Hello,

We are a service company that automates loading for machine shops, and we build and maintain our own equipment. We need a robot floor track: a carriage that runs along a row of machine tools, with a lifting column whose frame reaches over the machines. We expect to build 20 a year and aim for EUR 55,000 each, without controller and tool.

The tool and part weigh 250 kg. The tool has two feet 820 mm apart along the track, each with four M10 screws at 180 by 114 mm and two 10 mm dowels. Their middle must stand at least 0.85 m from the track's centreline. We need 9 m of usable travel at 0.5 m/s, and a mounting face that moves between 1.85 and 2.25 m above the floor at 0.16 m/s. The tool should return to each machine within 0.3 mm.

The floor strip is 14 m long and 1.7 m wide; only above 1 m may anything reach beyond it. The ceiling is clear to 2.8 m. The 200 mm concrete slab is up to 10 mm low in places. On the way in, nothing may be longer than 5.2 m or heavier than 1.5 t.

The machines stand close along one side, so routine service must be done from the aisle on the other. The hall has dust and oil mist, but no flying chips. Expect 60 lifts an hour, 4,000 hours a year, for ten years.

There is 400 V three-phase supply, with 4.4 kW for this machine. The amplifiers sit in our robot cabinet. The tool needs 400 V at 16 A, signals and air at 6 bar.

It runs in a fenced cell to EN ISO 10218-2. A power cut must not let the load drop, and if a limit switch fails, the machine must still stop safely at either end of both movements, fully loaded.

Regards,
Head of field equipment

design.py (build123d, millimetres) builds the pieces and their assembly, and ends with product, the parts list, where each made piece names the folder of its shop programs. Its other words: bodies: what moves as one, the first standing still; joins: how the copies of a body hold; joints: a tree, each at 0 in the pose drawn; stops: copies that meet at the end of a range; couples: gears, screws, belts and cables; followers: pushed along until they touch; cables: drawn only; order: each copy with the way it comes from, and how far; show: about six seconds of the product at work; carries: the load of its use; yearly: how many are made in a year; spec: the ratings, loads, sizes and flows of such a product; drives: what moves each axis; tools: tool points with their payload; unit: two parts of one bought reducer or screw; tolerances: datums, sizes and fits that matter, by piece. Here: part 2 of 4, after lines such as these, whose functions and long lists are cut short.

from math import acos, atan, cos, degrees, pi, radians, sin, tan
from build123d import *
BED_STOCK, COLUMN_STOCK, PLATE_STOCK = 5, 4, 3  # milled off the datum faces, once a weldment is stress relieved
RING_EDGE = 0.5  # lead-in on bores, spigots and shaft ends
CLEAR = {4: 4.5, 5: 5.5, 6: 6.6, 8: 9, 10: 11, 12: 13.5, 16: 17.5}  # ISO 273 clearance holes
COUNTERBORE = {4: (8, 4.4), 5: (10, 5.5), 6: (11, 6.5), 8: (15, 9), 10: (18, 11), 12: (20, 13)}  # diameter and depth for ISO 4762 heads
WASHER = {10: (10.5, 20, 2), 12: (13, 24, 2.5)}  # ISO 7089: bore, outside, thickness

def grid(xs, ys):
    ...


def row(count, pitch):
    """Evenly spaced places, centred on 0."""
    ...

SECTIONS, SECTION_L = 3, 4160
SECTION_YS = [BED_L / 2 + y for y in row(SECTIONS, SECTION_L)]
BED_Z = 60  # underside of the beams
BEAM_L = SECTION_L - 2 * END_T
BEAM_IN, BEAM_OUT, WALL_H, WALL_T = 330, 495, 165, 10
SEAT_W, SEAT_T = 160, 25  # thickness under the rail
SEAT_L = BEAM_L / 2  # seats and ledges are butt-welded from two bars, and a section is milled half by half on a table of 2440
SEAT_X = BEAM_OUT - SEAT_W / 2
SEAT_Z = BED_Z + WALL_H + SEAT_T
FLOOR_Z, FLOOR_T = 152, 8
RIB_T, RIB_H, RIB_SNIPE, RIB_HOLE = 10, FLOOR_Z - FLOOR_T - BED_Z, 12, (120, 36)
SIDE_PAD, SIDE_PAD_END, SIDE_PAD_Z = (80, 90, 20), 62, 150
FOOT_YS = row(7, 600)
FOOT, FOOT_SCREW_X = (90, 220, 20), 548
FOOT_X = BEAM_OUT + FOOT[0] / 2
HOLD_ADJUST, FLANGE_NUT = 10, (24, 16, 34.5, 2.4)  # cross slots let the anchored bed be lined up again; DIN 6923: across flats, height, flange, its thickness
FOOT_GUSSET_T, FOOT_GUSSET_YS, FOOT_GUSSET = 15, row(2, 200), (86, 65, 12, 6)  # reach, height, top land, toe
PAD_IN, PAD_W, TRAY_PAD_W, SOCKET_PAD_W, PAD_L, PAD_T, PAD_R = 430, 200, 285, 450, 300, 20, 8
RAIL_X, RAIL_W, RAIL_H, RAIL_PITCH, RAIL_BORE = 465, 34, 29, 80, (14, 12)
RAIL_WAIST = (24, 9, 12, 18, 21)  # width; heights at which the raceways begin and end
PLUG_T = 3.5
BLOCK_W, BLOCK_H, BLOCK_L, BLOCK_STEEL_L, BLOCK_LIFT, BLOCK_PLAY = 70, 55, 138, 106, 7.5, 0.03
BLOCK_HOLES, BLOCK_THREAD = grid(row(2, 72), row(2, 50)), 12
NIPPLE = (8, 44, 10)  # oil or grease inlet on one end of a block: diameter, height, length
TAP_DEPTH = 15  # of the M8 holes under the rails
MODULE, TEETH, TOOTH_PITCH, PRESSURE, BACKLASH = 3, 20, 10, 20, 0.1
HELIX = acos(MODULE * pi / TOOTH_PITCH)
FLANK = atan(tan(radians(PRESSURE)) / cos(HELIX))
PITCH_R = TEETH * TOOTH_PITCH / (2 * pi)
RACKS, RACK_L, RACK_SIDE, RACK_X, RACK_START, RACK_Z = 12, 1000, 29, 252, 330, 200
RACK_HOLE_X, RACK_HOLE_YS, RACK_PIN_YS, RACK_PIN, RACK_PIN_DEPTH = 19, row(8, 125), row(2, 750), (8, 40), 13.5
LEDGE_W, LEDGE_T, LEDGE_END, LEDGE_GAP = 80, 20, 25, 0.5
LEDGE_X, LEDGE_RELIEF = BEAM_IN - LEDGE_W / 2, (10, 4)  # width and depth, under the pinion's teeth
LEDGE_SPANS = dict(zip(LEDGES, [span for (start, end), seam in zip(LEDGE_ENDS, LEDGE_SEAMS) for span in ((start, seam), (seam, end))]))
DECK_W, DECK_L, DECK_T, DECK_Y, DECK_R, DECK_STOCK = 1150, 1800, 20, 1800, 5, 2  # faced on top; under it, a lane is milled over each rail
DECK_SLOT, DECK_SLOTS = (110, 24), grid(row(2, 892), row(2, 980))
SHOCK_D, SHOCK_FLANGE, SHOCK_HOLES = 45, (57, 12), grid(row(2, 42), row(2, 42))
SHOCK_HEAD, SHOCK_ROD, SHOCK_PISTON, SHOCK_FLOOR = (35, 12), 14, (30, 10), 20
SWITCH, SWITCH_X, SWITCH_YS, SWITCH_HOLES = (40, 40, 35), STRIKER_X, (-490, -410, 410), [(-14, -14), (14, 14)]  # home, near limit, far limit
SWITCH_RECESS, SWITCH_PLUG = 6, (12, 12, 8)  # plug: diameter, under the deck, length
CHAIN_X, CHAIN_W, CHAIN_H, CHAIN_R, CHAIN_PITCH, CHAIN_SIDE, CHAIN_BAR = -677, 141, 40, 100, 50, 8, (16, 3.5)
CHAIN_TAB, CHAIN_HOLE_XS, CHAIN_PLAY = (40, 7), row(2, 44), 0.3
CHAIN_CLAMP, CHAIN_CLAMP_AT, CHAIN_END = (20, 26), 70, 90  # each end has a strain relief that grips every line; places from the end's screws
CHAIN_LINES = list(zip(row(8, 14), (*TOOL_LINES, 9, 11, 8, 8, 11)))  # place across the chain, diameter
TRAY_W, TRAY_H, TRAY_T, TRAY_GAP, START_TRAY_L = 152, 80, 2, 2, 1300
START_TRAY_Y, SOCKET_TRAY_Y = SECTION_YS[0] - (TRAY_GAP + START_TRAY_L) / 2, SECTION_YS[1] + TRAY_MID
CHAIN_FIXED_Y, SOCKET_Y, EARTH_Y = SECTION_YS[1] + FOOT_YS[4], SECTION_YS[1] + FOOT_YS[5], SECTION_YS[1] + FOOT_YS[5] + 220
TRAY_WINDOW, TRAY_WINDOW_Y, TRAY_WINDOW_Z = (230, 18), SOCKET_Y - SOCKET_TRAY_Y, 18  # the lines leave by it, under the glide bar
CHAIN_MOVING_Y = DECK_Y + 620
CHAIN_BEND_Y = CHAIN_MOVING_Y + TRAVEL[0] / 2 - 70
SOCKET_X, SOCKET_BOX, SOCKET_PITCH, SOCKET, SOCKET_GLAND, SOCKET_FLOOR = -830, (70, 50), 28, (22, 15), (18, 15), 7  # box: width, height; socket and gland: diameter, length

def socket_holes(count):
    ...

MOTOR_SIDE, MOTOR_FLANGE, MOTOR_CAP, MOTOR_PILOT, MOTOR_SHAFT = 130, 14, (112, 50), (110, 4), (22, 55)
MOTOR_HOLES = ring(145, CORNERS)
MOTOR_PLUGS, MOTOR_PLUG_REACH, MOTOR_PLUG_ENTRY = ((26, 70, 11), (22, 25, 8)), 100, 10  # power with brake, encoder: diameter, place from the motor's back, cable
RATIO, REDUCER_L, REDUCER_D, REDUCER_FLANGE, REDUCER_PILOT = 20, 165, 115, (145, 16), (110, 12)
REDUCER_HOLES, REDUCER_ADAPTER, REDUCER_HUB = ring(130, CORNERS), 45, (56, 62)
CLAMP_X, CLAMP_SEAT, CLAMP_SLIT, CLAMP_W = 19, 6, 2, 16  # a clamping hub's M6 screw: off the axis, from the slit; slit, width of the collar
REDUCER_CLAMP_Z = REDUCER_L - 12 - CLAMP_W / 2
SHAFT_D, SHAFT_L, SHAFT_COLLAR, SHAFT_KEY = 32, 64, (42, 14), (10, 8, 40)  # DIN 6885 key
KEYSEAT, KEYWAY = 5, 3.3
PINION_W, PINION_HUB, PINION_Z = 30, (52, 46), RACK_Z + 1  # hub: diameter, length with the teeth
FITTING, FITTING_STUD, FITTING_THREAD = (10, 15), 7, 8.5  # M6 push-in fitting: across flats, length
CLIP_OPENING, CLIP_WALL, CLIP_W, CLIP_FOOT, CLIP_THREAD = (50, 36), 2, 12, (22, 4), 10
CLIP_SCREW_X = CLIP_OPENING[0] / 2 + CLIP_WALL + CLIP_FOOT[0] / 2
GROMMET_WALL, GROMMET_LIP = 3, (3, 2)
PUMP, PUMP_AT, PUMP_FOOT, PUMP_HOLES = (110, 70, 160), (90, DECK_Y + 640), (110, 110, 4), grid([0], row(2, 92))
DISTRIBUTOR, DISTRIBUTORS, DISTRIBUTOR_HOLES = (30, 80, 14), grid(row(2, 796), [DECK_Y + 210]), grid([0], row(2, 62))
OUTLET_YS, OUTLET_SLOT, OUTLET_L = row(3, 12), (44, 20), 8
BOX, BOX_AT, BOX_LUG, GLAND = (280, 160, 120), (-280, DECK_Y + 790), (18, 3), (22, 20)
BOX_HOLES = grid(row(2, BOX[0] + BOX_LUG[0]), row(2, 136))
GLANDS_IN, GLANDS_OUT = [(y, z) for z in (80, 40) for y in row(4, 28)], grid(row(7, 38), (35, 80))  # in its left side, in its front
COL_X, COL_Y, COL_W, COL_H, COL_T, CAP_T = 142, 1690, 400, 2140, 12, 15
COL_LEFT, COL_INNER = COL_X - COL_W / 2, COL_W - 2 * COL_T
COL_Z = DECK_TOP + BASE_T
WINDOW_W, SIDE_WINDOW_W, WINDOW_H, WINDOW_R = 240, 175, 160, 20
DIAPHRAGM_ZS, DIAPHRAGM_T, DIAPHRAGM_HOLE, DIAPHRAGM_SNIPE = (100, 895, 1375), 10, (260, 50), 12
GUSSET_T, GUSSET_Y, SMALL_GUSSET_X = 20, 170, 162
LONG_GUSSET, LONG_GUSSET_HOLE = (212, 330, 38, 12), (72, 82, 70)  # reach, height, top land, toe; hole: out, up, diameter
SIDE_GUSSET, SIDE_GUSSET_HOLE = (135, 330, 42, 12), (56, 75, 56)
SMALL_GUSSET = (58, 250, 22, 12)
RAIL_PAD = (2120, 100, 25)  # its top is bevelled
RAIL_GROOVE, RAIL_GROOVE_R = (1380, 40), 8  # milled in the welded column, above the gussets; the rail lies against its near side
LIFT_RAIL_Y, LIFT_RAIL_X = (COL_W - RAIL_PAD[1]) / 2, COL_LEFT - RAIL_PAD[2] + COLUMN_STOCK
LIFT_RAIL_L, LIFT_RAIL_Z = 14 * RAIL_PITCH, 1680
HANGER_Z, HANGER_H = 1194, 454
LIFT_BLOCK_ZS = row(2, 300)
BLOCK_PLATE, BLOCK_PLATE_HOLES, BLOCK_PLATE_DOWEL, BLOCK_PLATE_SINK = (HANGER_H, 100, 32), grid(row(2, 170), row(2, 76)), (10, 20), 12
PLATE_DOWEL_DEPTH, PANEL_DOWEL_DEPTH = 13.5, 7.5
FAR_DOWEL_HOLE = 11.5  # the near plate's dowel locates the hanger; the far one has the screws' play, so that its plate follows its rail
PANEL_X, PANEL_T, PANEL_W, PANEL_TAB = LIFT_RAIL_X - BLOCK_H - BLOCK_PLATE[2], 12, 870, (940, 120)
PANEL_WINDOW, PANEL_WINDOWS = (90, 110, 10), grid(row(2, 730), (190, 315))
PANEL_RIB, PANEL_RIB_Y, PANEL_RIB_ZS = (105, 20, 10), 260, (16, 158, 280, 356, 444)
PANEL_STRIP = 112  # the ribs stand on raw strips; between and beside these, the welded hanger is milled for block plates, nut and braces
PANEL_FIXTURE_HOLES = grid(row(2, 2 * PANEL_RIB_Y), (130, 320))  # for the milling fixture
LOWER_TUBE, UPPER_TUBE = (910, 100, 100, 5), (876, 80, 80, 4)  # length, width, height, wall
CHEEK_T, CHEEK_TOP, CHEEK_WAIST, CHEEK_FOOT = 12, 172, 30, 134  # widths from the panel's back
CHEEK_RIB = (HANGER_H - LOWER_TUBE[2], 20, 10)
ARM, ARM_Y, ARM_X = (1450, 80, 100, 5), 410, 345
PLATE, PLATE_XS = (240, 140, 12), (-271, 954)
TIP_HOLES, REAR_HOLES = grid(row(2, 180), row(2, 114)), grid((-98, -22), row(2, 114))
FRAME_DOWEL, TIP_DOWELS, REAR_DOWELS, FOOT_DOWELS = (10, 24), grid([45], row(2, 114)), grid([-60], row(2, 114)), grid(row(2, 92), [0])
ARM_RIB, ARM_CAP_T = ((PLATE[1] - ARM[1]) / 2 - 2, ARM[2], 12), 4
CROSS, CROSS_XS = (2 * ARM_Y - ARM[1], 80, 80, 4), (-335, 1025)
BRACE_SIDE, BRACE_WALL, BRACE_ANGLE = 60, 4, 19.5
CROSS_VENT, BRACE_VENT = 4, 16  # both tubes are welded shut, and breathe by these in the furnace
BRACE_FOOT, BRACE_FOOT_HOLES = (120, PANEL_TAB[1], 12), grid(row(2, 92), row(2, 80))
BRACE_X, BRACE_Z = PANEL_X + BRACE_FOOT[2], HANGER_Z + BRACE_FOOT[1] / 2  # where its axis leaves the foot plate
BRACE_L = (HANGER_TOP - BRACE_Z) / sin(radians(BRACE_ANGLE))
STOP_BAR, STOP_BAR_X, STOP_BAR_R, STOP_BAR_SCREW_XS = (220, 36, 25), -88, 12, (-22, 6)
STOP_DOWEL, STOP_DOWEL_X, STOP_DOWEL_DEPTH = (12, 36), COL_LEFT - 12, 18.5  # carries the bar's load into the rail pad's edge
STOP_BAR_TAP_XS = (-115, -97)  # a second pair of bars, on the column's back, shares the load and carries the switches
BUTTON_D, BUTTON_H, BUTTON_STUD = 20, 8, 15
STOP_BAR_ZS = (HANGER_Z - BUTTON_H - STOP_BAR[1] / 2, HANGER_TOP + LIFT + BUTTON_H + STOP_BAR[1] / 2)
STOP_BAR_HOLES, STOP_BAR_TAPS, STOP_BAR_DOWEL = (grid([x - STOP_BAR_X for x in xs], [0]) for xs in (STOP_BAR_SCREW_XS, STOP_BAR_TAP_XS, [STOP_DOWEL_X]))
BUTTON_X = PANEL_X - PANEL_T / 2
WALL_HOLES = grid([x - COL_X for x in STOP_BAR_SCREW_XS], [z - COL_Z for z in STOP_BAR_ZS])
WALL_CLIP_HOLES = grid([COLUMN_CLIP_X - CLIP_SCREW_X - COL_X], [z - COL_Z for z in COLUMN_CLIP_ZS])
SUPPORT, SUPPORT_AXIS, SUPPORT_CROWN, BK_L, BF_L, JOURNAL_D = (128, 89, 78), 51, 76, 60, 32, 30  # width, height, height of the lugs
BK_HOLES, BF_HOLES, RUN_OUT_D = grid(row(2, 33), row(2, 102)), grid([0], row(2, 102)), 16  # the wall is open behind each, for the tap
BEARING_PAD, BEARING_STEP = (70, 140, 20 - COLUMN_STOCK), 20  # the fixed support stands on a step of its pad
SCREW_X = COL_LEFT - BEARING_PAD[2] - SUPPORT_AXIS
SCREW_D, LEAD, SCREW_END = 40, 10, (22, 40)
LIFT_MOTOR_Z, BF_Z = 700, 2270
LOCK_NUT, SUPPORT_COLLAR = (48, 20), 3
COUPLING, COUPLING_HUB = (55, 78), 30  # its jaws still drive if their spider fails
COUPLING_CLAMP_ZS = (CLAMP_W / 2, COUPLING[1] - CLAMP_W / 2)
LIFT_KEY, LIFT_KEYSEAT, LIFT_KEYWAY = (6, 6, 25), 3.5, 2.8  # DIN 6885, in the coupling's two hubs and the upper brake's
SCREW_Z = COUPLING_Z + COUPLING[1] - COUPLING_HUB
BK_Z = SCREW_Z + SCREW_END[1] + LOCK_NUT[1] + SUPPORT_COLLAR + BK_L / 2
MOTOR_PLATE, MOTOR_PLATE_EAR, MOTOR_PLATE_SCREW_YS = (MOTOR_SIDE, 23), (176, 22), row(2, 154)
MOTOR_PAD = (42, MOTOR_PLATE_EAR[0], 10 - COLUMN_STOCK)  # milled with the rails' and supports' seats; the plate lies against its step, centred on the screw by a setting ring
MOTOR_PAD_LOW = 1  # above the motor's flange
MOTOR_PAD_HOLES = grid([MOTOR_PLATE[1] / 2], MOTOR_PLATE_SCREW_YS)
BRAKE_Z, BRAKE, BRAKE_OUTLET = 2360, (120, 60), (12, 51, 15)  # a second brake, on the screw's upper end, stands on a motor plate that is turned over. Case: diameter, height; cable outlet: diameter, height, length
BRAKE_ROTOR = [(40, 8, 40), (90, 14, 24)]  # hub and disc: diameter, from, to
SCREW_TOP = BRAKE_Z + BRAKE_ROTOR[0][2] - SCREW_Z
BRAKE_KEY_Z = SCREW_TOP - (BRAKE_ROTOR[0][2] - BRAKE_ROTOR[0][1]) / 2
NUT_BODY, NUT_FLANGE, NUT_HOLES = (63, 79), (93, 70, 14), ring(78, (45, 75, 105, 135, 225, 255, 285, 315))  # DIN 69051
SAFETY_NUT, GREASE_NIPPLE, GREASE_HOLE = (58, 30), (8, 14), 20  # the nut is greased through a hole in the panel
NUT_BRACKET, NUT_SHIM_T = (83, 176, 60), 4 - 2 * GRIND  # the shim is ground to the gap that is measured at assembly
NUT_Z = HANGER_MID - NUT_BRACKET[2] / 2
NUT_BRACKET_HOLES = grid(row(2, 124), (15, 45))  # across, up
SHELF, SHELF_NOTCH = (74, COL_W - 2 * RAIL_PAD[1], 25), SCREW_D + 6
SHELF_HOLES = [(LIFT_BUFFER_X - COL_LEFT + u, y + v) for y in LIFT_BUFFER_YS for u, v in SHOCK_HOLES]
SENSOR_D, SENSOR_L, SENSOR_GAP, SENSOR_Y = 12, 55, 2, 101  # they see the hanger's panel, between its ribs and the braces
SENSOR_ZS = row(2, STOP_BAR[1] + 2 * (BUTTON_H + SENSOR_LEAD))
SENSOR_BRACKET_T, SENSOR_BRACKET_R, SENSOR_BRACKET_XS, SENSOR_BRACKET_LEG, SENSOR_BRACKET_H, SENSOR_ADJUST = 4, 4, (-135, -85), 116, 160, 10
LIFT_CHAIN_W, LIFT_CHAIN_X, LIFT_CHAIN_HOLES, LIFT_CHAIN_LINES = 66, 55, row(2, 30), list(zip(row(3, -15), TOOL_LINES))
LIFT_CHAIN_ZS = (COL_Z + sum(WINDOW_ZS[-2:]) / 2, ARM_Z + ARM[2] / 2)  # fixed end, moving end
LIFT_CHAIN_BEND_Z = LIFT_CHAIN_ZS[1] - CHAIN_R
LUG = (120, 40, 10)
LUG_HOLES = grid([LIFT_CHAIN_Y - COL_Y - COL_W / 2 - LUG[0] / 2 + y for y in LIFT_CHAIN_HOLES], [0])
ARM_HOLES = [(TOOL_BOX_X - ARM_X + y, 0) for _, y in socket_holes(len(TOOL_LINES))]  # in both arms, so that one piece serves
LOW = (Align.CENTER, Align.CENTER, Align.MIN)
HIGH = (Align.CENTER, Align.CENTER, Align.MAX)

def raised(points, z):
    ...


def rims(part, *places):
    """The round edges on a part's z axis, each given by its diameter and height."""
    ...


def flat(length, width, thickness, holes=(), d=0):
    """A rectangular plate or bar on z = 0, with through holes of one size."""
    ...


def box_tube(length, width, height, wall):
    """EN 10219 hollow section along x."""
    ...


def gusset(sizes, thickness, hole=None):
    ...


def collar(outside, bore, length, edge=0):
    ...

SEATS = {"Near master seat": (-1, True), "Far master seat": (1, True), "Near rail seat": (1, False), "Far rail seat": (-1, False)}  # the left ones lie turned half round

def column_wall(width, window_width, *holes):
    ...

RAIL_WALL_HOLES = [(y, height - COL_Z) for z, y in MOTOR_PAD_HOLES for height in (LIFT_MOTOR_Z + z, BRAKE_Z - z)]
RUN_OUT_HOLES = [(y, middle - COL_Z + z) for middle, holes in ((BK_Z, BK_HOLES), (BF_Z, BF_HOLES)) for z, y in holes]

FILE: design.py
def make_back_wall():
    return column_wall(COL_W, WINDOW_W, (WALL_HOLES, 10), (WALL_CLIP_HOLES, 5))


def make_side_wall():
    return column_wall(COL_INNER, SIDE_WINDOW_W)


def make_rail_wall():
    return column_wall(COL_INNER, 0, (RAIL_WALL_HOLES, 10), (RUN_OUT_HOLES, RUN_OUT_D))


def make_column_cap():
    return flat(COL_W, COL_W, CAP_T)


def make_diaphragm():
    with BuildPart() as part:
        with BuildSketch() as outline:
            Rectangle(COL_INNER, COL_INNER)
            chamfer(outline.vertices(), DIAPHRAGM_SNIPE)
            RectangleRounded(DIAPHRAGM_HOLE[0], *DIAPHRAGM_HOLE, mode=Mode.SUBTRACT)
        extrude(amount=DIAPHRAGM_T)
    return part.part


def make_long_gusset():
    return gusset(LONG_GUSSET, GUSSET_T, LONG_GUSSET_HOLE)


def make_side_gusset():
    return gusset(SIDE_GUSSET, GUSSET_T, SIDE_GUSSET_HOLE)


def make_small_gusset():
    return gusset(SMALL_GUSSET, GUSSET_T)


def rail_holes(length):
    return grid(row(length // RAIL_PITCH, RAIL_PITCH), [0])


RAIL_PAD_HOLES = [(x + LIFT_RAIL_Z - COL_Z - RAIL_PAD[0] / 2, y) for x, y in rail_holes(LIFT_RAIL_L)]
RAIL_PAD_DOWELS = grid([z - COL_Z - RAIL_PAD[0] / 2 for z in STOP_BAR_ZS], [COL_LEFT - STOP_DOWEL_X])  # in both edges, so that one piece serves front and back


def make_rail_pad():
    length, width, thickness = RAIL_PAD
    with BuildPart() as part:
        with BuildSketch(Plane.XZ):
            Polygon((-length / 2, 0), (length / 2 + thickness / 2, 0), (length / 2 - thickness / 2, thickness), (-length / 2, thickness), align=None)
        extrude(amount=width / 2, both=True)
        with BuildSketch(Plane.XY.offset(thickness)):
            with Locations((length / 2 - RAIL_GROOVE[0], -RAIL_W / 2)):
                RectangleRounded(length, RAIL_GROOVE[1], RAIL_GROOVE_R, align=(Align.MIN, Align.MIN))
        extrude(amount=-COLUMN_STOCK, mode=Mode.SUBTRACT)
        with Locations(*raised(RAIL_PAD_HOLES, thickness - COLUMN_STOCK)):
            Hole(4, TAP_DEPTH)
        for way in (1, -1):
            with Locations(Plane.XZ.offset(way * (width - STOP_DOWEL_DEPTH) / 2)):
                with Locations(*RAIL_PAD_DOWELS):
                    Cylinder(STOP_DOWEL[0] / 2, STOP_DOWEL_DEPTH, mode=Mode.SUBTRACT)
    return part.part


def stepped_pad(xs, step, width, thickness, holes, d):
    """A seat from xs[0] to xs[1], save the span step, where the raw bar stays as a shoulder."""
    with BuildPart() as part:
        for (start, end), height in ((xs, thickness), (step, thickness + COLUMN_STOCK)):
            with Locations(((start + end) / 2, 0)):
                Box(end - start, width, height, align=LOW)
        with Locations(*holes):
            Hole(d / 2)
    return part.part


BK_STEP, MOTOR_STEP = (-BK_L / 2 - BEARING_STEP, -BK_L / 2), (MOTOR_PLATE[1], MOTOR_PAD_LOW + MOTOR_PAD[0])
BK_PAD_XS, MOTOR_PAD_XS = (BK_STEP[0], BEARING_PAD[0] - BK_L / 2), (MOTOR_PAD_LOW, MOTOR_STEP[1])


def make_fixed_bearing_pad():
    return stepped_pad(BK_PAD_XS, BK_STEP, *BEARING_PAD[1:], BK_HOLES, 12)


def make_free_bearing_pad():
    return flat(*BEARING_PAD, BF_HOLES, 12)


def make_motor_pad():
    return stepped_pad(MOTOR_PAD_XS, MOTOR_STEP, *MOTOR_PAD[1:], MOTOR_PAD_HOLES, CLEAR[10])


def make_buffer_shelf():
    """Stands out from the rail wall, which is x = 0; the notch passes the screw."""
    with BuildPart() as part:
        with BuildSketch():
            Rectangle(*SHELF[:2], align=(Align.MAX, Align.CENTER))
            with Locations((SCREW_X - COL_LEFT - SHELF[0] / 2, 0)):
                SlotCenterToCenter(SHELF[0], SHELF_NOTCH, mode=Mode.SUBTRACT)
        extrude(amount=SHELF[2])
        with Locations(*SHELF_HOLES):
            Hole(4)
    return part.part


def make_chain_lug():
    return flat(*LUG, LUG_HOLES, CLEAR[5])


def make_stop_bar():
    with BuildPart() as part:
        with BuildSketch() as outline:
            Rectangle(*STOP_BAR[:2])
            fillet(outline.vertices().group_by(Axis.X)[-1], STOP_BAR_R)
        extrude(amount=STOP_BAR[2])
        with Locations(*raised(STOP_BAR_HOLES, STOP_BAR[2])):
            CounterBoreHole(CLEAR[10] / 2, COUNTERBORE[10][0] / 2, COUNTERBORE[10][1])
        with Locations(*STOP_BAR_TAPS):
            Hole(3)
        with Locations(*STOP_BAR_DOWEL):
            Cylinder(STOP_DOWEL[0] / 2, STOP_DOWEL_DEPTH, align=LOW, mode=Mode.SUBTRACT)
        with Locations(Plane.XZ.shift_origin((BUTTON_X - STOP_BAR_X, 0, STOP_BAR[2] / 2))):
            Hole(3)
    return part.part


MOTOR_PLATE_ROOT = COL_LEFT - MOTOR_PAD[2] - SCREW_X


def make_motor_plate():
    """Carries the lift's servo, or the screw's upper brake, on its 110 H7 pilot and 145 bolt circle; the origin is on the screw's axis."""
    side, thickness = MOTOR_PLATE
    span, ear = MOTOR_PLATE_EAR
    half = [(MOTOR_PLATE_ROOT, span / 2), (MOTOR_PLATE_ROOT - ear, span / 2), (MOTOR_PLATE_ROOT - ear, side / 2), (-side / 2, side / 2)]
    with BuildPart() as part:
        with BuildSketch():
            Polygon(*half, *[(x, -y) for x, y in reversed(half)], align=None)
            Circle(MOTOR_PILOT[0] / 2, mode=Mode.SUBTRACT)
        extrude(amount=thickness)
        chamfer(part.edges().filter_by(GeomType.CIRCLE).sort_by(Axis.Z)[0], RING_EDGE)
        with Locations(*MOTOR_HOLES):
            Hole(4)
        with Locations(Plane.YZ):
            with Locations(*grid(MOTOR_PLATE_SCREW_YS, [thickness / 2])):
                Hole(CLEAR[10] / 2)
    return part.part


def make_sensor_bracket():
    """An angle on a rear stop bar; x as in the product, z = 0 on the bar. Its slots set the switch point."""
    (corner, end), t = SENSOR_BRACKET_XS, SENSOR_BRACKET_T
    with BuildPart() as part:
        with BuildSketch(Plane.XZ) as section:
            Polygon((corner, 0), (end, 0), (end, t), (corner + t, t), (corner + t, SENSOR_BRACKET_LEG), (corner, SENSOR_BRACKET_LEG), align=None)
            fillet(section.vertices().sort_by_distance((corner, 0))[0], SENSOR_BRACKET_R + t)
            fillet(section.vertices().sort_by_distance((corner + t, t))[0], SENSOR_BRACKET_R)
        extrude(amount=SENSOR_BRACKET_H / 2, both=True)
        with BuildSketch():
            with Locations(*grid(STOP_BAR_TAP_XS, [0])):
                SlotCenterToCenter(SENSOR_ADJUST, CLEAR[6], rotation=90)
        extrude(amount=t, mode=Mode.SUBTRACT)
        with Locations(Plane.YZ):
            with Locations(*grid(SENSOR_ZS, [SENSOR_Y])):
                Hole(SENSOR_D / 2 + 0.25)
    return part.part


# ================= Lifting frame

BLOCK_PLATE_BORES = [(z + u, v) for z in LIFT_BLOCK_ZS for u, v in BLOCK_HOLES]


def make_block_plate():
    with BuildPart() as part:
        Box(*BLOCK_PLATE, align=LOW)
        with Locations(*raised(BLOCK_PLATE_BORES, BLOCK_PLATE[2])):
            CounterBoreHole(CLEAR[8] / 2, COUNTERBORE[8][0] / 2, BLOCK_PLATE_SINK)
        with Locations(*BLOCK_PLATE_HOLES):
            Hole(6)
        with Locations((0, 0, BLOCK_PLATE[2])):
            Hole(BLOCK_PLATE_DOWEL[0] / 2, PLATE_DOWEL_DEPTH)
    return part.part


NUT_BRACKET_BACK, NUT_BRACKET_THREAD, NUT_THREAD = PANEL_X + NUT_SHIM_T - SCREW_X, 24, 20


def make_nut_bracket():
    """Rests on the ball nut's flange; the origin is on the screw's axis."""
    with BuildPart() as part:
        with Locations((NUT_BRACKET_BACK + NUT_BRACKET[0] / 2, 0)):
            Box(*NUT_BRACKET, align=LOW)
        Hole(NUT_BODY[0] / 2)
        chamfer(part.edges().filter_by(GeomType.CIRCLE).sort_by(Axis.Z)[0], RING_EDGE)
        with Locations(*NUT_HOLES):
            Cylinder(4, NUT_THREAD, align=LOW, mode=Mode.SUBTRACT)
        with Locations(Plane.YZ.offset(NUT_BRACKET_BACK)):
            with Locations(*NUT_BRACKET_HOLES):
                Cylinder(6, NUT_BRACKET_THREAD, align=LOW, mode=Mode.SUBTRACT)
    return part.part


def make_nut_shim():
    _, width, height = NUT_BRACKET
    return flat(width, height, NUT_SHIM_T, [(y, z - height / 2) for y, z in NUT_BRACKET_HOLES], CLEAR[12])


PANEL_DOWELS = grid((-LIFT_RAIL_Y, LIFT_RAIL_Y), [HANGER_H / 2])
PANEL_PLATE_HOLES = [(y + v, z + u) for y, z in PANEL_DOWELS for u, v in BLOCK_PLATE_HOLES]
PANEL_NUT_HOLES = [(y, NUT_Z - HANGER_Z + z) for y, z in NUT_BRACKET_HOLES]
PANEL_BRACE_HOLES, PANEL_BRACE_DOWELS = ([(y + u, BRACE_Z - HANGER_Z + v) for y in (-ARM_Y, ARM_Y) for u, v in points] for points in (BRACE_FOOT_HOLES, FOOT_DOWELS))
PANEL_GREASE_HOLE = (0, NUT_Z - NUT_FLANGE[2] / 2 - HANGER_Z)


def make_hanger_panel():
    with BuildPart() as part:
        with BuildSketch():
            Rectangle(PANEL_W, HANGER_H, align=(Align.CENTER, Align.MIN))
            Rectangle(*PANEL_TAB, align=(Align.CENTER, Align.MIN))
            with Locations(*PANEL_WINDOWS):
                RectangleRounded(*PANEL_WINDOW, mode=Mode.SUBTRACT)
        extrude(amount=PANEL_T)
        with Locations(*raised(grid((-PANEL_RIB_Y, PANEL_RIB_Y), [HANGER_H / 2]), PANEL_T)):
            Box(PANEL_STRIP, HANGER_H, PLATE_STOCK, align=LOW)
        for d, points in ((CLEAR[12], PANEL_PLATE_HOLES + PANEL_NUT_HOLES), (10, PANEL_BRACE_HOLES), (FRAME_DOWEL[0], PANEL_BRACE_DOWELS), (CLEAR[6], PANEL_FIXTURE_HOLES), (GREASE_HOLE, [PANEL_GREASE_HOLE])):
            with Locations(*points):
                Hole(d / 2)
        for place, d in zip(raised(PANEL_DOWELS, PANEL_T), (BLOCK_PLATE_DOWEL[0], FAR_DOWEL_HOLE)):
            with Locations(place):
                Hole(d / 2, PANEL_DOWEL_DEPTH)
    return part.part


def make_panel_rib():
    return flat(*PANEL_RIB)


def make_hanger_cheek():
    """Tapers on both edges, and is notched over the lower tube."""
    _, wide, high, _ = LOWER_TUBE
    with BuildPart() as part:
        with BuildSketch():
            Polygon((-CHEEK_FOOT, 0), (-wide, 0), (-wide, high), (-CHEEK_WAIST, high), (0, HANGER_H), (-CHEEK_TOP, HANGER_H), align=None)
        extrude(amount=CHEEK_T)
    return part.part


def make_cheek_rib():
    return flat(*CHEEK_RIB)


def make_lower_tube():
    return box_tube(*LOWER_TUBE)


def make_upper_tube():
    return box_tube(*UPPER_TUBE)


def flange(sizes, holes, d, dowels):
    """Welded on by z = 0, and milled on its other face."""
    with BuildPart() as part:
        Box(*sizes, align=LOW)
        with Locations(*holes):
            Hole(d / 2)
        with Locations(*dowels):
            Hole(FRAME_DOWEL[0] / 2)
    return part.part


def make_hanger_flange():
    return flange(PLATE, REAR_HOLES, CLEAR[10], REAR_DOWELS)


def make_arm():
    with BuildPart() as part:
        add(box_tube(*ARM))
        with Locations(*raised(ARM_HOLES, ARM[2] / 2)):
            Hole(2.5, 2 * ARM[3])
    return part.part


def make_cross_member():
    with BuildPart() as part:
        add(box_tube(*CROSS))
        with Locations(Plane.ZX.offset(CROSS[1] / 2)):
            Hole(CROSS_VENT / 2, 2 * CROSS[3])
    return part.part


def make_mount_plate():
    return flange(PLATE, TIP_HOLES, 10, TIP_DOWELS)


def make_rear_plate():
    return flange(PLATE, REAR_HOLES, 10, REAR_DOWELS)


def make_arm_rib():
    return flat(*ARM_RIB)


def make_arm_cap():
    with BuildPart() as part:
        with BuildSketch():
            RectangleRounded(ARM[1] - ARM[3], ARM[2] - ARM[3], 1.5 * ARM[3])
        extrude(amount=ARM_CAP_T)
    return part.part


def make_brace():
    """Square tube along x: cut plumb at its foot and level at its head."""
    half, slope = BRACE_SIDE / 2, tan(radians(BRACE_ANGLE))
    with BuildPart() as part:
        with BuildSketch(Plane.YZ.offset(-BRACE_SIDE)):
            RectangleRounded(BRACE_SIDE, BRACE_SIDE, 2 * BRACE_WALL)
            RectangleRounded(BRACE_SIDE - 2 * BRACE_WALL, BRACE_SIDE - 2 * BRACE_WALL, BRACE_WALL, mode=Mode.SUBTRACT)
        extrude(amount=BRACE_L + 4 * BRACE_SIDE)
        with BuildSketch():
            reach = half + 1
            Polygon((-reach * slope, -reach), (BRACE_L + reach / slope, -reach), (BRACE_L - reach / slope, reach), (reach * slope, reach), align=None)
        extrude(amount=BRACE_SIDE, both=True, mode=Mode.INTERSECT)
    return part.part


def make_brace_foot():
    with BuildPart() as part:
        add(flange(BRACE_FOOT, BRACE_FOOT_HOLES, CLEAR[10], FOOT_DOWELS))
        Hole(BRACE_VENT / 2)
    return part.part


def make_brace_flange():
    return flange(PLATE, TIP_HOLES, CLEAR[10], TIP_DOWELS)


# ================= Bought parts

CAP_HEADS = {4: (7, 3), 5: (8.5, 4), 6: (10, 5), 8: (13, 6), 10: (16, 8), 12: (18, 10)}  # ISO 4762: head, key
HEX_HEADS = {8: (13, 5.3), 16: (24, 10)}  # ISO 4017: across flats, height
NUTS = {5: (8, 4.7), 8: (13, 6.8), 16: (24, 14.8)}  # ISO 4032: across flats, height


def cap_screw(d, length):
    head, key = CAP_HEADS[d]
    with BuildPart() as part:
        Cylinder(d / 2, length, align=HIGH)
        Cylinder(head / 2, d, align=LOW)
        with BuildSketch(Plane.XY.offset(d)):
            RegularPolygon(key / 2, 6, major_radius=False)
        extrude(amount=-0.55 * d, mode=Mode.SUBTRACT)
    return part.part


def button_screw(length):
    """ISO 7380 M5."""
    with BuildPart() as part:
        Cylinder(2.5, length, align=HIGH)
        Cone(4.75, 2.5, 2.75, align=LOW)
        with BuildSketch(Plane.XY.offset(2.75)):
            RegularPolygon(1.5, 6, major_radius=False)
        extrude(amount=-2, mode=Mode.SUBTRACT)
    return part.part


def hex_bolt(d, length):
    flats, head = HEX_HEADS[d]
    with BuildPart() as part:
        Cylinder(d / 2, length, align=HIGH)
        with BuildSketch():
            RegularPolygon(flats / 2, 6, major_radius=False)
        extrude(amount=head)
    return part.part


def hex_nut(d, flats, height):
    with BuildPart() as part:
        with BuildSketch():
            RegularPolygon(flats / 2, 6, major_radius=False)
            Circle(d / 2, mode=Mode.SUBTRACT)
        extrude(amount=height)
    return part.part


def make_flange_nut():
    flats, height, flange_d, flange_t = FLANGE_NUT
    with BuildPart() as part:
        add(hex_nut(16, flats, height))
        add(collar(flange_d, 16, flange_t))
    return part.part


def washer(d):
    bore, outside, thickness = WASHER[d]
    return collar(outside, bore, thickness)


def dowel(d, length):
    with BuildPart() as part:
        Cylinder(d / 2, length, align=LOW)
        chamfer(part.edges().filter_by(GeomType.CIRCLE), d / 10)
    return part.part


def make_rail_plug():
    with BuildPart() as part:
        Cylinder(RAIL_BORE[0] / 2, PLUG_T, align=HIGH)
    return part.part


def rail_section(play):
    waist, z1, z2, z3, z4 = RAIL_WAIST
    w, n, top = RAIL_W / 2 + play, waist / 2 + play, RAIL_H + play
    half = [(w, 0), (w, z1), (n, z2), (n, z3), (w, z4), (w, top - 3), (w - 3, top)]
    return [*half, *[(-y, z) for y, z in reversed(half)]]


def rail(length):
    with BuildPart() as part:
        with BuildSketch(Plane.YZ):
            Polygon(*rail_section(0), align=None)
        extrude(amount=length / 2, both=True)
        with Locations(*raised(rail_holes(length), RAIL_H)):
            CounterBoreHole(CLEAR[8] / 2, RAIL_BORE[0] / 2, RAIL_BORE[1])
    return part.part


def make_guide_block():
    """Steel body between two end caps with seals; z = 0 is the rail's underside."""
    with BuildPart() as part:
        with Locations((0, 0, BLOCK_LIFT)):
            Box(BLOCK_STEEL_L, BLOCK_W, BLOCK_H - BLOCK_LIFT, align=LOW)
            Box(BLOCK_L, BLOCK_W - 2, BLOCK_H - BLOCK_LIFT - 3, align=LOW)
        with BuildSketch(Plane.YZ):
            Polygon(*rail_section(BLOCK_PLAY), align=None)
        extrude(amount=BLOCK_L, both=True, mode=Mode.SUBTRACT)
        with Locations(*raised(BLOCK_HOLES, BLOCK_H)):
            Hole(4, BLOCK_THREAD)
        with BuildSketch(Plane.YZ.offset(BLOCK_L / 2)):
            with Locations((0, NIPPLE[1])):
                Circle(NIPPLE[0] / 2)
        extrude(amount=NIPPLE[2])
    return part.part


def make_rack():
    """One metre of helical rack; its teeth face -x, with their tips on x = 0."""
    depth, lean = 2.25 * MODULE, RACK_SIDE * tan(HELIX)
    root, tip = (TOOTH_PITCH + 2 * BACKLASH) / 4 - 1.25 * MODULE * tan(FLANK), (TOOTH_PITCH + 2 * BACKLASH) / 4 + MODULE * tan(FLANK)
    points = [(RACK_SIDE, -RACK_L / 2), (RACK_SIDE, RACK_L / 2), (depth, RACK_L / 2)]
    for y in reversed(row(RACK_L // TOOTH_PITCH, TOOTH_PITCH)):
        gap = TOOTH_PITCH / 2
        points += [(depth, y + gap - root), (0, y + gap - tip), (0, y - gap + tip), (depth, y - gap + root)]
    with BuildPart() as part:
        with BuildSketch():
            Polygon(*[(x, y + lean / 2) for x, y in (*points, (depth, -RACK_L / 2))], align=None)
        extrude(amount=RACK_SIDE / cos(HELIX), dir=(0, -sin(HELIX), cos(HELIX)))
        with Locations(*raised(grid([RACK_HOLE_X], RACK_HOLE_YS), RACK_SIDE)):
            CounterBoreHole(CLEAR[8] / 2, COUNTERBORE[8][0] / 2, COUNTERBORE[8][1])
        with Locations(*grid([RACK_HOLE_X], RACK_PIN_YS)):
            Hole(RACK_PIN[0] / 2)
    return part.part


def helical_pinion(z, width, bore, keyed):
    """Involute teeth, in mesh with the rack when the pinion's underside is at height z."""
    base, root, tip = PITCH_R * cos(FLANK), PITCH_R - 1.25 * MODULE, PITCH_R + MODULE
    twist = -tan(HELIX) / PITCH_R
    start = twist * (z - RACK_Z - RACK_SIDE / 2)

    def flank(r, middle, side):
        roll = acos(min(base / r, 1))
        angle = middle + side * (pi / (2 * TEETH) + tan(FLANK) - FLANK - tan(roll) + roll)
        return r * cos(angle), r * sin(angle)

    with BuildSketch() as outline:
        with BuildLine():
            for k in range(TEETH):
                middle, following = start + 2 * pi * k / TEETH, start + 2 * pi * (k + 1) / TEETH
                radii = [base + (tip - base) * f for f in (0, 0.15, 0.4, 0.7, 1)]
                Line(flank(root, middle, -1), flank(base, middle, -1))
                Spline(*[flank(r, middle, -1) for r in radii])
                Line(flank(tip, middle, -1), flank(tip, middle, 1))
                Spline(*[flank(r, middle, 1) for r in reversed(radii)])
                Polyline(flank(base, middle, 1), flank(root, middle, 1), flank(root, following, -1))
        make_face()
    with BuildPart() as part:
        add(Solid.extrude_linear_with_rotation(outline.face(), (0, 0, 0), (0, 0, width), degrees(twist * width)))
        if keyed:
            Cylinder(PINION_HUB[0] / 2, PINION_HUB[1], align=LOW)
            Box(bore / 2 + KEYWAY, SHAFT_KEY[0], PINION_HUB[1], align=(Align.MIN, Align.CENTER, Align.MIN), mode=Mode.SUBTRACT)
        Hole(bore / 2)
    return part.part


def stepped(steps):
    """Coaxial cylinders, each (diameter, from z, to z)."""
    return [Solid.make_cylinder(d / 2, z1 - z0, Plane.XY.offset(z0)) for d, z0, z1 in steps]


def rotor_steps(length):
    return [(25, 20 - length, 90 - length), (64, 90 - length, -30), (25, -30, MOTOR_PILOT[1])]


def with_play(steps, play):
    return [(d + 2 * play, z0 - play, z1 + play) for d, z0, z1 in steps]


def servo_case(length):
    """Stator, brake and encoder in one case; the flange's face is z = 0, and the plugs point along +x."""
    with BuildPart() as part:
        with BuildSketch():
            RectangleRounded(MOTOR_SIDE, MOTOR_SIDE, 8)
            with Locations(*MOTOR_HOLES):
                Circle(CLEAR[8] / 2, mode=Mode.SUBTRACT)
        extrude(amount=-MOTOR_FLANGE)
        with BuildSketch() as body:
            Rectangle(MOTOR_SIDE - 4, MOTOR_SIDE - 4)
            chamfer(body.vertices(), 37)
        extrude(amount=MOTOR_CAP[1] - length)
        Cylinder(MOTOR_CAP[0] / 2, length, align=HIGH)
        Cylinder(MOTOR_PILOT[0] / 2 - 0.01, MOTOR_PILOT[1], align=LOW)
        for d, back, lead in MOTOR_PLUGS:
            with Locations(Plane.YZ.shift_origin((0, 0, back - length)).offset(MOTOR_PLUG_REACH)):
                Cylinder(d / 2, MOTOR_PLUG_REACH, align=HIGH)
                Hole(lead / 2, MOTOR_PLUG_ENTRY)
        add(stepped(with_play(rotor_steps(length), 0.04)), mode=Mode.SUBTRACT)
        chamfer(rims(part, MOTOR_PILOT), RING_EDGE)
    return part.part


def keyseat(d, key, depth, z):
    """What is cut from the +x side of a shaft for a key whose middle is at height z."""
    with BuildPart() as part:
        with BuildSketch(Plane.YZ.offset(d / 2 - depth)):
            with Locations((0, z)):
                SlotOverall(key[2], key[0], rotation=90)
        extrude(amount=depth)
    return part.part


MOTOR_KEY_Z, SCREW_KEY_Z = MOTOR_SHAFT[1] - COUPLING_HUB / 2, COUPLING_HUB / 2


def servo_rotor(length, keyed):
    with BuildPart() as part:
        add(stepped([*rotor_steps(length), (MOTOR_SHAFT[0], 0, MOTOR_SHAFT[1])]))
        chamfer(rims(part, MOTOR_SHAFT), 2 * RING_EDGE)
        if keyed:
            add(keyseat(MOTOR_SHAFT[0], LIFT_KEY, LIFT_KEYSEAT, MOTOR_KEY_Z), mode=Mode.SUBTRACT)
    return part.part


OUTPUT_STEPS = [(SHAFT_COLLAR[0], -SHAFT_COLLAR[1], 30), (85, 30, 70)]
SUN = (24, 48, 78)  # stands in the planet carrier
INPUT_STEPS = [SUN, (70, 78, REDUCER_L - REDUCER_HUB[1] - 5), (REDUCER_HUB[0], REDUCER_L - REDUCER_HUB[1] - 5, REDUCER_CLAMP_Z + CLAMP_W / 2)]
REDUCER_THREAD, SHAFT_THREAD = 16, 28


def make_reducer_case():
    """z = 0 is the mounting face; the output points down."""
    with BuildPart() as part:
        add(stepped([(REDUCER_PILOT[0] - 0.02, -REDUCER_PILOT[1], 0), (REDUCER_FLANGE[0], 0, REDUCER_FLANGE[1]), (REDUCER_D, 0, REDUCER_L)]))
        with BuildSketch(Plane.XY.offset(REDUCER_L)):
            RectangleRounded(MOTOR_SIDE, MOTOR_SIDE, 8)
        extrude(amount=-REDUCER_ADAPTER)
        with Locations((0, 0, REDUCER_L)):
            Hole(MOTOR_PILOT[0] / 2, MOTOR_PILOT[1] + 2)
            Hole(REDUCER_HUB[0] / 2 + 3, 32)
        with Locations(Plane.XZ.shift_origin((CLAMP_X, 0, REDUCER_CLAMP_Z))):
            Cylinder(COUNTERBORE[6][0] / 2, MOTOR_SIDE, align=HIGH, mode=Mode.SUBTRACT)
        with Locations(*raised(MOTOR_HOLES, REDUCER_L)):
            Hole(4, REDUCER_THREAD + 4)
        with Locations(*raised(REDUCER_HOLES, REDUCER_FLANGE[1])):
            Hole(4, REDUCER_FLANGE[1])
        add(stepped(with_play(OUTPUT_STEPS + INPUT_STEPS, 0.04)), mode=Mode.SUBTRACT)
        chamfer(rims(part, (REDUCER_PILOT[0], -REDUCER_PILOT[1]), (MOTOR_PILOT[0], REDUCER_L)), RING_EDGE)
    return part.part


KEY_Z = -SHAFT_L + 3 + SHAFT_KEY[2] / 2


def make_reducer_output():
    with BuildPart() as part:
        add(stepped([(SHAFT_D, -SHAFT_L, 0), *OUTPUT_STEPS]))
        add(keyseat(SHAFT_D, SHAFT_KEY, KEYSEAT, KEY_Z), mode=Mode.SUBTRACT)
        add(stepped([(12, -SHAFT_L, -SHAFT_L + SHAFT_THREAD), *with_play([SUN], 0.2)]), mode=Mode.SUBTRACT)
        chamfer(rims(part, (SHAFT_D, -SHAFT_L)), 2 * RING_EDGE)
    return part.part


def clamp_cuts(z, way):
    """What is cut from a hub to make a clamping collar at height z; the hub goes on along way."""
    with BuildPart() as part:
        with Locations((0, 0, z)):
            Box(2 * CLAMP_X, CLAMP_SLIT, CLAMP_W, align=(Align.MIN, Align.CENTER, Align.CENTER))
        with Locations((0, 0, z + way * (CLAMP_W + CLAMP_SLIT) / 2)):
            Box(2 * CLAMP_X, 4 * CLAMP_X, CLAMP_SLIT, align=(Align.MIN, Align.CENTER, Align.CENTER))
        with Locations(Plane.XZ.shift_origin((CLAMP_X, 0, z))):
            Cylinder(3, 2 * CLAMP_X, align=LOW)
            Cylinder(CLEAR[6] / 2, CLAMP_SEAT, align=HIGH)
            with Locations((0, 0, -CLAMP_SEAT)):
                Cylinder(COUNTERBORE[6][0] / 2, 2 * CLAMP_X, align=HIGH)
    return part.part


def make_reducer_input():
    """The clamping hub with the first sun gear."""
    with BuildPart() as part:
        add(stepped(INPUT_STEPS))
        with Locations((0, 0, REDUCER_L)):
            Hole(MOTOR_SHAFT[0] / 2, MOTOR_SHAFT[1] + 3)
        chamfer(rims(part, (MOTOR_SHAFT[0], REDUCER_CLAMP_Z + CLAMP_W / 2)), RING_EDGE)
        add(clamp_cuts(REDUCER_CLAMP_Z, -1), mode=Mode.SUBTRACT)
    return part.part

def parallel_key(width, height, length, screws=()):
    with BuildPart() as part:
        with BuildSketch():
            SlotOverall(length, width)
        extrude(amount=height)
        if screws:
            with Locations(*raised(grid(screws, [0]), height)):
                CounterBoreHole(CLEAR[4] / 2, COUNTERBORE[4][0] / 2, COUNTERBORE[4][1])
    return part.part


def make_rest_button():
    with BuildPart() as part:
        Cylinder(BUTTON_D / 2, BUTTON_H, align=LOW)
        fillet(part.edges().sort_by(Axis.Z)[-1], BUTTON_D / 10)
        Cylinder(3, BUTTON_STUD, align=HIGH)
    return part.part


def plunger_steps(length, stroke, play):
    """Piston, rod and head; the piston's step is longer by the stroke."""
    (head, head_l), (piston, piston_l) = SHOCK_HEAD, SHOCK_PISTON
    return [(piston + play, SHOCK_FLOOR, SHOCK_FLOOR + piston_l + stroke), (SHOCK_ROD + play, SHOCK_FLOOR, length), (head + play, length - head_l, length)]


def buffer_body(length, stroke):
    """Stands on its flange; its front is the stop when the plunger is right in."""
    with BuildPart() as part:
        add(flat(SHOCK_FLANGE[0], *SHOCK_FLANGE, SHOCK_HOLES, CLEAR[8]))
        Cylinder(SHOCK_D / 2, length, align=LOW)
        add(stepped(plunger_steps(length, stroke, 0.1)), mode=Mode.SUBTRACT)
    return part.part


def buffer_plunger(length):
    """As it stands in its body when it is right in."""
    with BuildPart() as part:
        add(stepped(plunger_steps(length, 0, 0)))
        chamfer(rims(part, (SHOCK_HEAD[0], length)), 2 * RING_EDGE)
    return part.part


def make_travel_switch():
    """Senses downward; z = 0 lies on the deck's underside, and its plug points along +x."""
    with BuildPart() as part:
        Box(*SWITCH, align=HIGH)
        with Locations(Plane.YZ.shift_origin((0, 0, -SWITCH_PLUG[1]))):
            Cylinder(SWITCH_PLUG[0] / 2, SWITCH[0] / 2 + SWITCH_PLUG[2], align=LOW)
        with Locations(*SWITCH_HOLES):
            Hole(CLEAR[5] / 2)
        with Locations(*raised(SWITCH_HOLES, -SWITCH[2])):
            Cylinder(4.75, SWITCH_RECESS, align=LOW, mode=Mode.SUBTRACT)
    return part.part


def make_lift_switch():
    with BuildPart() as part:
        Cylinder(SENSOR_D / 2, SENSOR_L, align=LOW)
    return part.part


def drag_chain(width, lines, holes, length, moving):
    """The run that lies still, or the loop that goes with the slide: x from the middle of the bend to the end's screws, y toward the moving run, z across."""
    tab, tab_t = CHAIN_TAB
    middle, inset = CHAIN_R + CHAIN_H / 2, CHAIN_H / 2 - 1.5 * CHAIN_BAR[1]
    run, end = (middle + CHAIN_R, 2 * middle - tab_t / 2) if moving else (CHAIN_H / 2, tab_t / 2)
    links = [Location((x, run)) for x in range(CHAIN_PITCH // 2, int(length - tab), CHAIN_PITCH)]
    links += [Location((0, middle), 105 + 30 * k) * Location((CHAIN_R, 0), 90) for k in (range(4) if moving else [5])]
    with BuildPart() as part:
        for z in (-width / 2, width / 2 - CHAIN_SIDE):
            with BuildSketch(Plane.XY.offset(z)):
                with Locations((0, middle)):
                    Circle(middle)
                    Circle(middle - CHAIN_H, mode=Mode.SUBTRACT)
                    Rectangle(middle, 2 * middle, align=(Align.MIN, Align.CENTER), mode=Mode.SUBTRACT)
                with Locations((0, run)):
                    Rectangle(length + CHAIN_END, CHAIN_H, align=(Align.MIN, Align.CENTER))
            extrude(amount=CHAIN_SIDE)
        with Locations(*[link * Pos(0, y) for link in links for y in (inset, -inset)]):
            Box(*CHAIN_BAR, width - CHAIN_SIDE)
        with Locations((length, end)):
            Box(tab, tab_t, width - CHAIN_SIDE)
        with Locations(*[Location((length, end, z), (90, 0, 0)) for z in holes]):
            Cylinder(2.5 if moving else CLEAR[5] / 2, tab_t, mode=Mode.SUBTRACT)
        with Locations((length + CHAIN_CLAMP_AT, run)):
            Box(*CHAIN_CLAMP, width - CHAIN_SIDE)
        for z, d in lines:
            with Locations(Location((length + CHAIN_CLAMP_AT, run, z), (0, 90, 0))):
                Cylinder(d / 2, CHAIN_CLAMP[0], mode=Mode.SUBTRACT)
        split(bisect_by=Plane.ZX.offset(CHAIN_H + CHAIN_PLAY * moving), keep=Keep.TOP if moving else Keep.BOTTOM)
    return part.part


CHAIN_RUNS = (CHAIN_FIXED_Y - CHAIN_BEND_Y, CHAIN_MOVING_Y - CHAIN_BEND_Y)
LIFT_CHAIN_RUNS = [z - LIFT_CHAIN_BEND_Z for z in LIFT_CHAIN_ZS]


def travel_chain(moving):
    return drag_chain(CHAIN_W, CHAIN_LINES, CHAIN_HOLE_XS, CHAIN_RUNS[moving], moving)


def lift_chain(moving):
    return drag_chain(LIFT_CHAIN_W, LIFT_CHAIN_LINES, LIFT_CHAIN_HOLES, LIFT_CHAIN_RUNS[moving], moving)


def socket_box(count):
    """A housing with a gland on its +x side and a keyed socket on top for each line."""
    (width, height), ys = SOCKET_BOX, row(count, SOCKET_PITCH)
    with BuildPart() as part:
        Box(width, count * SOCKET_PITCH + 40, height, align=LOW)
        with Locations(*raised(grid([0], ys), height)):
            Hole(SOCKET[0] / 2, SOCKET[1])
        with BuildSketch(Plane.YZ.offset(width / 2)):
            with Locations(*grid(ys, [TRAY_WINDOW_Z])):
                Circle(SOCKET_GLAND[0] / 2)
        extrude(amount=SOCKET_GLAND[1])
        with Locations(*raised(socket_holes(count), height)):
            CounterBoreHole(CLEAR[5] / 2, 6, height - SOCKET_FLOOR)
    return part.part


def make_junction_box():
    with BuildPart() as part:
        with BuildSketch():
            RectangleRounded(*BOX[:2], 8)
        extrude(amount=BOX[2])
        with BuildSketch(Plane.XY.offset(BOX[2])):
            RectangleRounded(BOX[0] + 4, BOX[1] + 4, 10)
        extrude(amount=-18)
        Box(BOX[0] + 2 * BOX_LUG[0], BOX[1] - 4, BOX_LUG[1], align=LOW)
        with Locations(*BOX_HOLES):
            Hole(CLEAR[6] / 2)
        for points, plane, reach in ((GLANDS_OUT, Plane.XZ, BOX[1] / 2 + GLAND[1]), (GLANDS_IN, Plane.YZ, -BOX[0] / 2 - GLAND[1])):
            with BuildSketch(plane):
                with Locations(*points):
                    RegularPolygon(GLAND[0] / 2, 6, major_radius=False)
            extrude(amount=reach)
    return part.part


PUMP_OUTLET, PUMP_PLUG, PUMP_PORT_L = (6, 12), (12, 135), 8  # an oil outlet on each side, the plug on the -x side: diameter, height


def make_oil_pump():
    with BuildPart() as part:
        Box(*PUMP_FOOT, align=LOW)
        with BuildSketch():
            RectangleRounded(PUMP[0] - 6, PUMP[1] - 6, 12)
        extrude(amount=PUMP[2] - 50)
        with BuildSketch(Plane.XY.offset(PUMP[2])):
            RectangleRounded(*PUMP[:2], 8)
        extrude(amount=-50)
        with Locations((25, 0, PUMP[2])):
            Cylinder(16, 8, align=LOW)
        for (d, z), way in ((PUMP_OUTLET, 1), (PUMP_OUTLET, -1), (PUMP_PLUG, -1)):
            with BuildSketch(Plane.YZ):
                with Locations((0, z)):
                    Circle(d / 2)
            extrude(amount=way * (PUMP[0] / 2 + PUMP_PORT_L))
        with Locations(*PUMP_HOLES):
            Hole(CLEAR[6] / 2)
    return part.part


def make_oil_fitting():
    with BuildPart() as part:
        with BuildSketch():
            RegularPolygon(FITTING[0] / 2, 6, major_radius=False)
        extrude(amount=FITTING[1])
        Cylinder(3, FITTING_STUD, align=HIGH)
        Hole(1.5)
    return part.part


def make_cable_clip():
    """Cables pass along y; the foot lies toward +x."""
    width, height = (size + 2 * CLIP_WALL for size in CLIP_OPENING)
    with BuildPart() as part:
        with BuildSketch(Plane.XZ):
            with Locations((0, height / 2)):
                Rectangle(width, height)
                RectangleRounded(*CLIP_OPENING, 3, mode=Mode.SUBTRACT)
        extrude(amount=CLIP_W / 2, both=True)
        with Locations((CLIP_SCREW_X, 0)):
            Box(CLIP_FOOT[0], CLIP_W, CLIP_FOOT[1], align=LOW)
            Hole(CLEAR[5] / 2)
    return part.part


def make_grommet():
    """z = 0 is the deck's top."""
    with BuildPart() as part:
        for grow, height in ((0, -DECK_T), GROMMET_LIP):
            with BuildSketch():
                SlotOverall(*[size + 2 * grow for size in DECK_SLOT], rotation=90)
                SlotOverall(*[size - 2 * GROMMET_WALL for size in DECK_SLOT], rotation=90, mode=Mode.SUBTRACT)
            extrude(amount=height)
    return part.part


def make_oil_distributor():
    """An outlet below for each block, and one on top, which is plugged on the left one."""
    with BuildPart() as part:
        Box(*DISTRIBUTOR, align=LOW)
        with Locations(*grid([0], OUTLET_YS), (0, 0, DISTRIBUTOR[2] + OUTLET_L)):
            Cylinder(4, OUTLET_L, align=HIGH)
        with Locations(*DISTRIBUTOR_HOLES):
            Hole(CLEAR[6] / 2)
    return part.part


def support_rings(length):
    return [(40, -length / 2 - SUPPORT_COLLAR, length / 2 + SUPPORT_COLLAR), (48, -length / 2 + 6, length / 2 - 6)]


def support(length, holes):
    """Pillow block on z = 0, with its axis along x."""
    width, height, lugs = SUPPORT
    with BuildPart() as part:
        Box(length, width, lugs, align=LOW)
        Box(length, SUPPORT_CROWN, height, align=LOW)
        with Locations(*raised(holes, lugs)):
            CounterBoreHole(CLEAR[12] / 2, COUNTERBORE[12][0] / 2, COUNTERBORE[12][1])
        with Locations(Plane.YZ.shift_origin((0, 0, SUPPORT_AXIS))):
            add(stepped(with_play(support_rings(length), 0.03)), mode=Mode.SUBTRACT)
    return part.part


def support_ring(length):
    with BuildPart() as part:
        add(stepped(support_rings(length)))
        Hole(JOURNAL_D / 2)
    return part.part


def make_ball_screw():
    """Ends as for BK30 and BF30, the upper one running on into the brake; z = 0 at its lower end."""
    shoulders = (BK_Z + BK_L / 2 + SUPPORT_COLLAR - SCREW_Z, BF_Z - BF_L / 2 - SUPPORT_COLLAR - SCREW_Z)
    with BuildPart() as part:
        add(stepped([(SCREW_END[0], 0, SCREW_TOP), (JOURNAL_D, SCREW_END[1], shoulders[1] + BF_L + 3 * SUPPORT_COLLAR), (SCREW_D, *shoulders)]))
        chamfer(rims(part, (SCREW_END[0], 0), (JOURNAL_D, BF_Z + BF_L - SCREW_Z), (SCREW_END[0], SCREW_TOP)), 2 * RING_EDGE)
        for z in (SCREW_KEY_Z, BRAKE_KEY_Z):
            add(keyseat(SCREW_END[0], LIFT_KEY, LIFT_KEYSEAT, z), mode=Mode.SUBTRACT)
    return part.part


def make_ball_nut():
    """z = 0 is the face of the flange that carries the bracket. The safety nut under it takes the frame if the balls wear out."""
    with BuildPart() as part:
        with BuildSketch():
            Circle(NUT_FLANGE[0] / 2)
            Rectangle(NUT_FLANGE[1], NUT_FLANGE[0], mode=Mode.INTERSECT)
            with Locations(*NUT_HOLES):
                Circle(CLEAR[8] / 2, mode=Mode.SUBTRACT)
        extrude(amount=-NUT_FLANGE[2])
        Cylinder(NUT_BODY[0] / 2 - 0.02, NUT_BODY[1], align=LOW)
        Cylinder(SAFETY_NUT[0] / 2, NUT_FLANGE[2] + SAFETY_NUT[1], align=HIGH)
        with BuildSketch(Plane.YZ.offset(-NUT_FLANGE[1] / 2)):
            with Locations((0, -NUT_FLANGE[2] / 2)):
                Circle(GREASE_NIPPLE[0] / 2)
        extrude(amount=-GREASE_NIPPLE[1])
        Hole(SCREW_D / 2 + 0.03)
        chamfer(rims(part, NUT_BODY), 2 * RING_EDGE)
    return part.part


def make_screw_brake():
    """Stands on a servo's flange, whose face is z = 0; the cable leaves toward +y."""
    (d, height), (outlet_d, outlet_z, outlet_l) = BRAKE, BRAKE_OUTLET
    with BuildPart() as part:
        with BuildSketch():
            RectangleRounded(MOTOR_SIDE, MOTOR_SIDE, 8)
            with Locations(*MOTOR_HOLES):
                Circle(CLEAR[8] / 2, mode=Mode.SUBTRACT)
        extrude(amount=MOTOR_FLANGE)
        Cylinder(d / 2, height, align=LOW)
        Cylinder(MOTOR_PILOT[0] / 2 - 0.01, MOTOR_PILOT[1], align=HIGH)
        with BuildSketch(Plane.XZ):
            with Locations((0, outlet_z)):
                Circle(outlet_d / 2)
        extrude(amount=-(d / 2 + outlet_l))
        add(stepped(with_play([(BRAKE_ROTOR[0][0] + 4, -MOTOR_PILOT[1], BRAKE_ROTOR[0][2] + 3), BRAKE_ROTOR[1]], 0.04)), mode=Mode.SUBTRACT)
        chamfer(rims(part, (MOTOR_PILOT[0], -MOTOR_PILOT[1])), RING_EDGE)
    return part.part


def make_brake_rotor():
    """Keyed hub with the friction disc."""
    with BuildPart() as part:
        add(stepped(BRAKE_ROTOR))
        Hole(SCREW_END[0] / 2)
        Box(SCREW_END[0] / 2 + LIFT_KEYWAY, LIFT_KEY[0], BRAKE_ROTOR[0][2], align=(Align.MAX, Align.CENTER, Align.MIN), mode=Mode.SUBTRACT)
    return part.part


def make_coupling():
    d, length = COUPLING
    with BuildPart() as part:
        add(stepped([(d, 0, COUPLING_HUB), (d - 2, 0, length), (d, length - COUPLING_HUB, length)]))
        Hole(SCREW_END[0] / 2)
        chamfer(rims(part, (MOTOR_SHAFT[0], 0), (SCREW_END[0], length)), RING_EDGE)
        Box(SCREW_END[0] / 2 + LIFT_KEYWAY, LIFT_KEY[0], length, align=(Align.MAX, Align.CENTER, Align.MIN), mode=Mode.SUBTRACT)
        for z, way in zip(COUPLING_CLAMP_ZS, (1, -1)):
            add(clamp_cuts(z, way), mode=Mode.SUBTRACT)
    return part.part


# ================= Places: for each piece, where its copies stand

# A plane is named for the way that the piece's own z points.
UP, RIGHT, FRONT = Plane.XY, Plane.YZ, Plane.XZ
DOWN = Plane((0, 0, 0), (1, 0, 0), (0, 0, -1))
LEFT = Plane((0, 0, 0), (0, -1, 0), (-1, 0, 0))
BACK = Plane((0, 0, 0), (-1, 0, 0), (0, 1, 0))
ALONG = Plane((0, 0, 0), (0, 1, 0), (0, 0, 1))  # up, with its length along the track
UPRIGHT = Plane((0, 0, 0), (0, 0, 1), (-1, 0, 0))  # left, with its length up the column
KEYED = Plane((0, 0, 0), (0, 0, 1), (1, 0, 0))  # right, with its length along a shaft
TURNED, FLIPPED = Rot(0, 0, 180), Rot(180, 0, 0)


def at(x, y, z, plane=UP):
    return Pos(x, y, z) * plane.location


def on(places, points, z, turn=Location()):
    """The points of a pattern, at height z on each of these copies."""
    return [place * Pos(x, y, z) * turn for place in places for x, y in points]


def both(places):
    """With their twins, turned half round the section's middle."""
    return [turn * place for turn in (Location(), TURNED) for place in places]


def in_sections(places, sections=range(SECTIONS)):
    return [Pos(0, SECTION_YS[k], 0) * place for k in sections for place in places]


P = {}
walls = [at(x, 0, BED_Z, RIGHT) for x in (BEAM_IN, BEAM_OUT - WALL_T, -BEAM_IN - WALL_T, -BEAM_OUT)]
P["Beam wall"], P["Middle wall"] = in_sections(walls, (0, 2)), in_sections(walls, [1])
P["Beam bottom"] = in_sections(both([at((BEAM_IN + BEAM_OUT) / 2, 0, BED_Z, ALONG)]))
for name, (end, master) in SEATS.items():
    P[name] = in_sections([(Location() if master else TURNED) * at(SEAT_X, end * SEAT_L / 2, SEAT_Z - SEAT_T, ALONG)])
for name, ends in LEDGE_SPANS.items():
    P[name] = [at(LEDGE_X, sum(ends) / 2, RACK_Z - LEDGE_T, ALONG)]
P["Trough floor"] = in_sections([at(0, 0, FLOOR_Z - FLOOR_T, ALONG)])
P["Cross rib"] = in_sections([at(0, y + RIB_T / 2, BED_Z + RIB_H / 2, FRONT) for y in FOOT_YS])
end_places = in_sections(both([at(0, -BEAM_L / 2, BED_Z, FRONT)]))
P["End plate"], P["Joint plate"] = [end_places[0], end_places[-1]], end_places[1:-1]
P["Side pad"] = in_sections(both([at(BEAM_OUT, y, SIDE_PAD_Z, RIGHT) for y in row(2, SECTION_L - 2 * SIDE_PAD_END)]))
P["Foot plate"] = in_sections(both([at(FOOT_X, y, BED_Z) for y in FOOT_YS]))
P["Foot gusset"] = on(P["Foot plate"], grid([-FOOT[0] / 2], [y + FOOT_GUSSET_T / 2 for y in FOOT_GUSSET_YS]), FOOT[2], FRONT.location)
pads = in_sections(both([at(PAD_IN, y, 0) for y in FOOT_YS]))
P["Floor pad"], P["Tray pad"], P["Socket pad"] = [], [], []
for place in pads:
    under_tray = place.position.X < 0 and place.position.Y > START_TRAY_Y - START_TRAY_L / 2
    P["Floor pad" if not under_tray else "Socket pad" if round(place.position.Y) == SOCKET_Y else "Tray pad"].append(place)
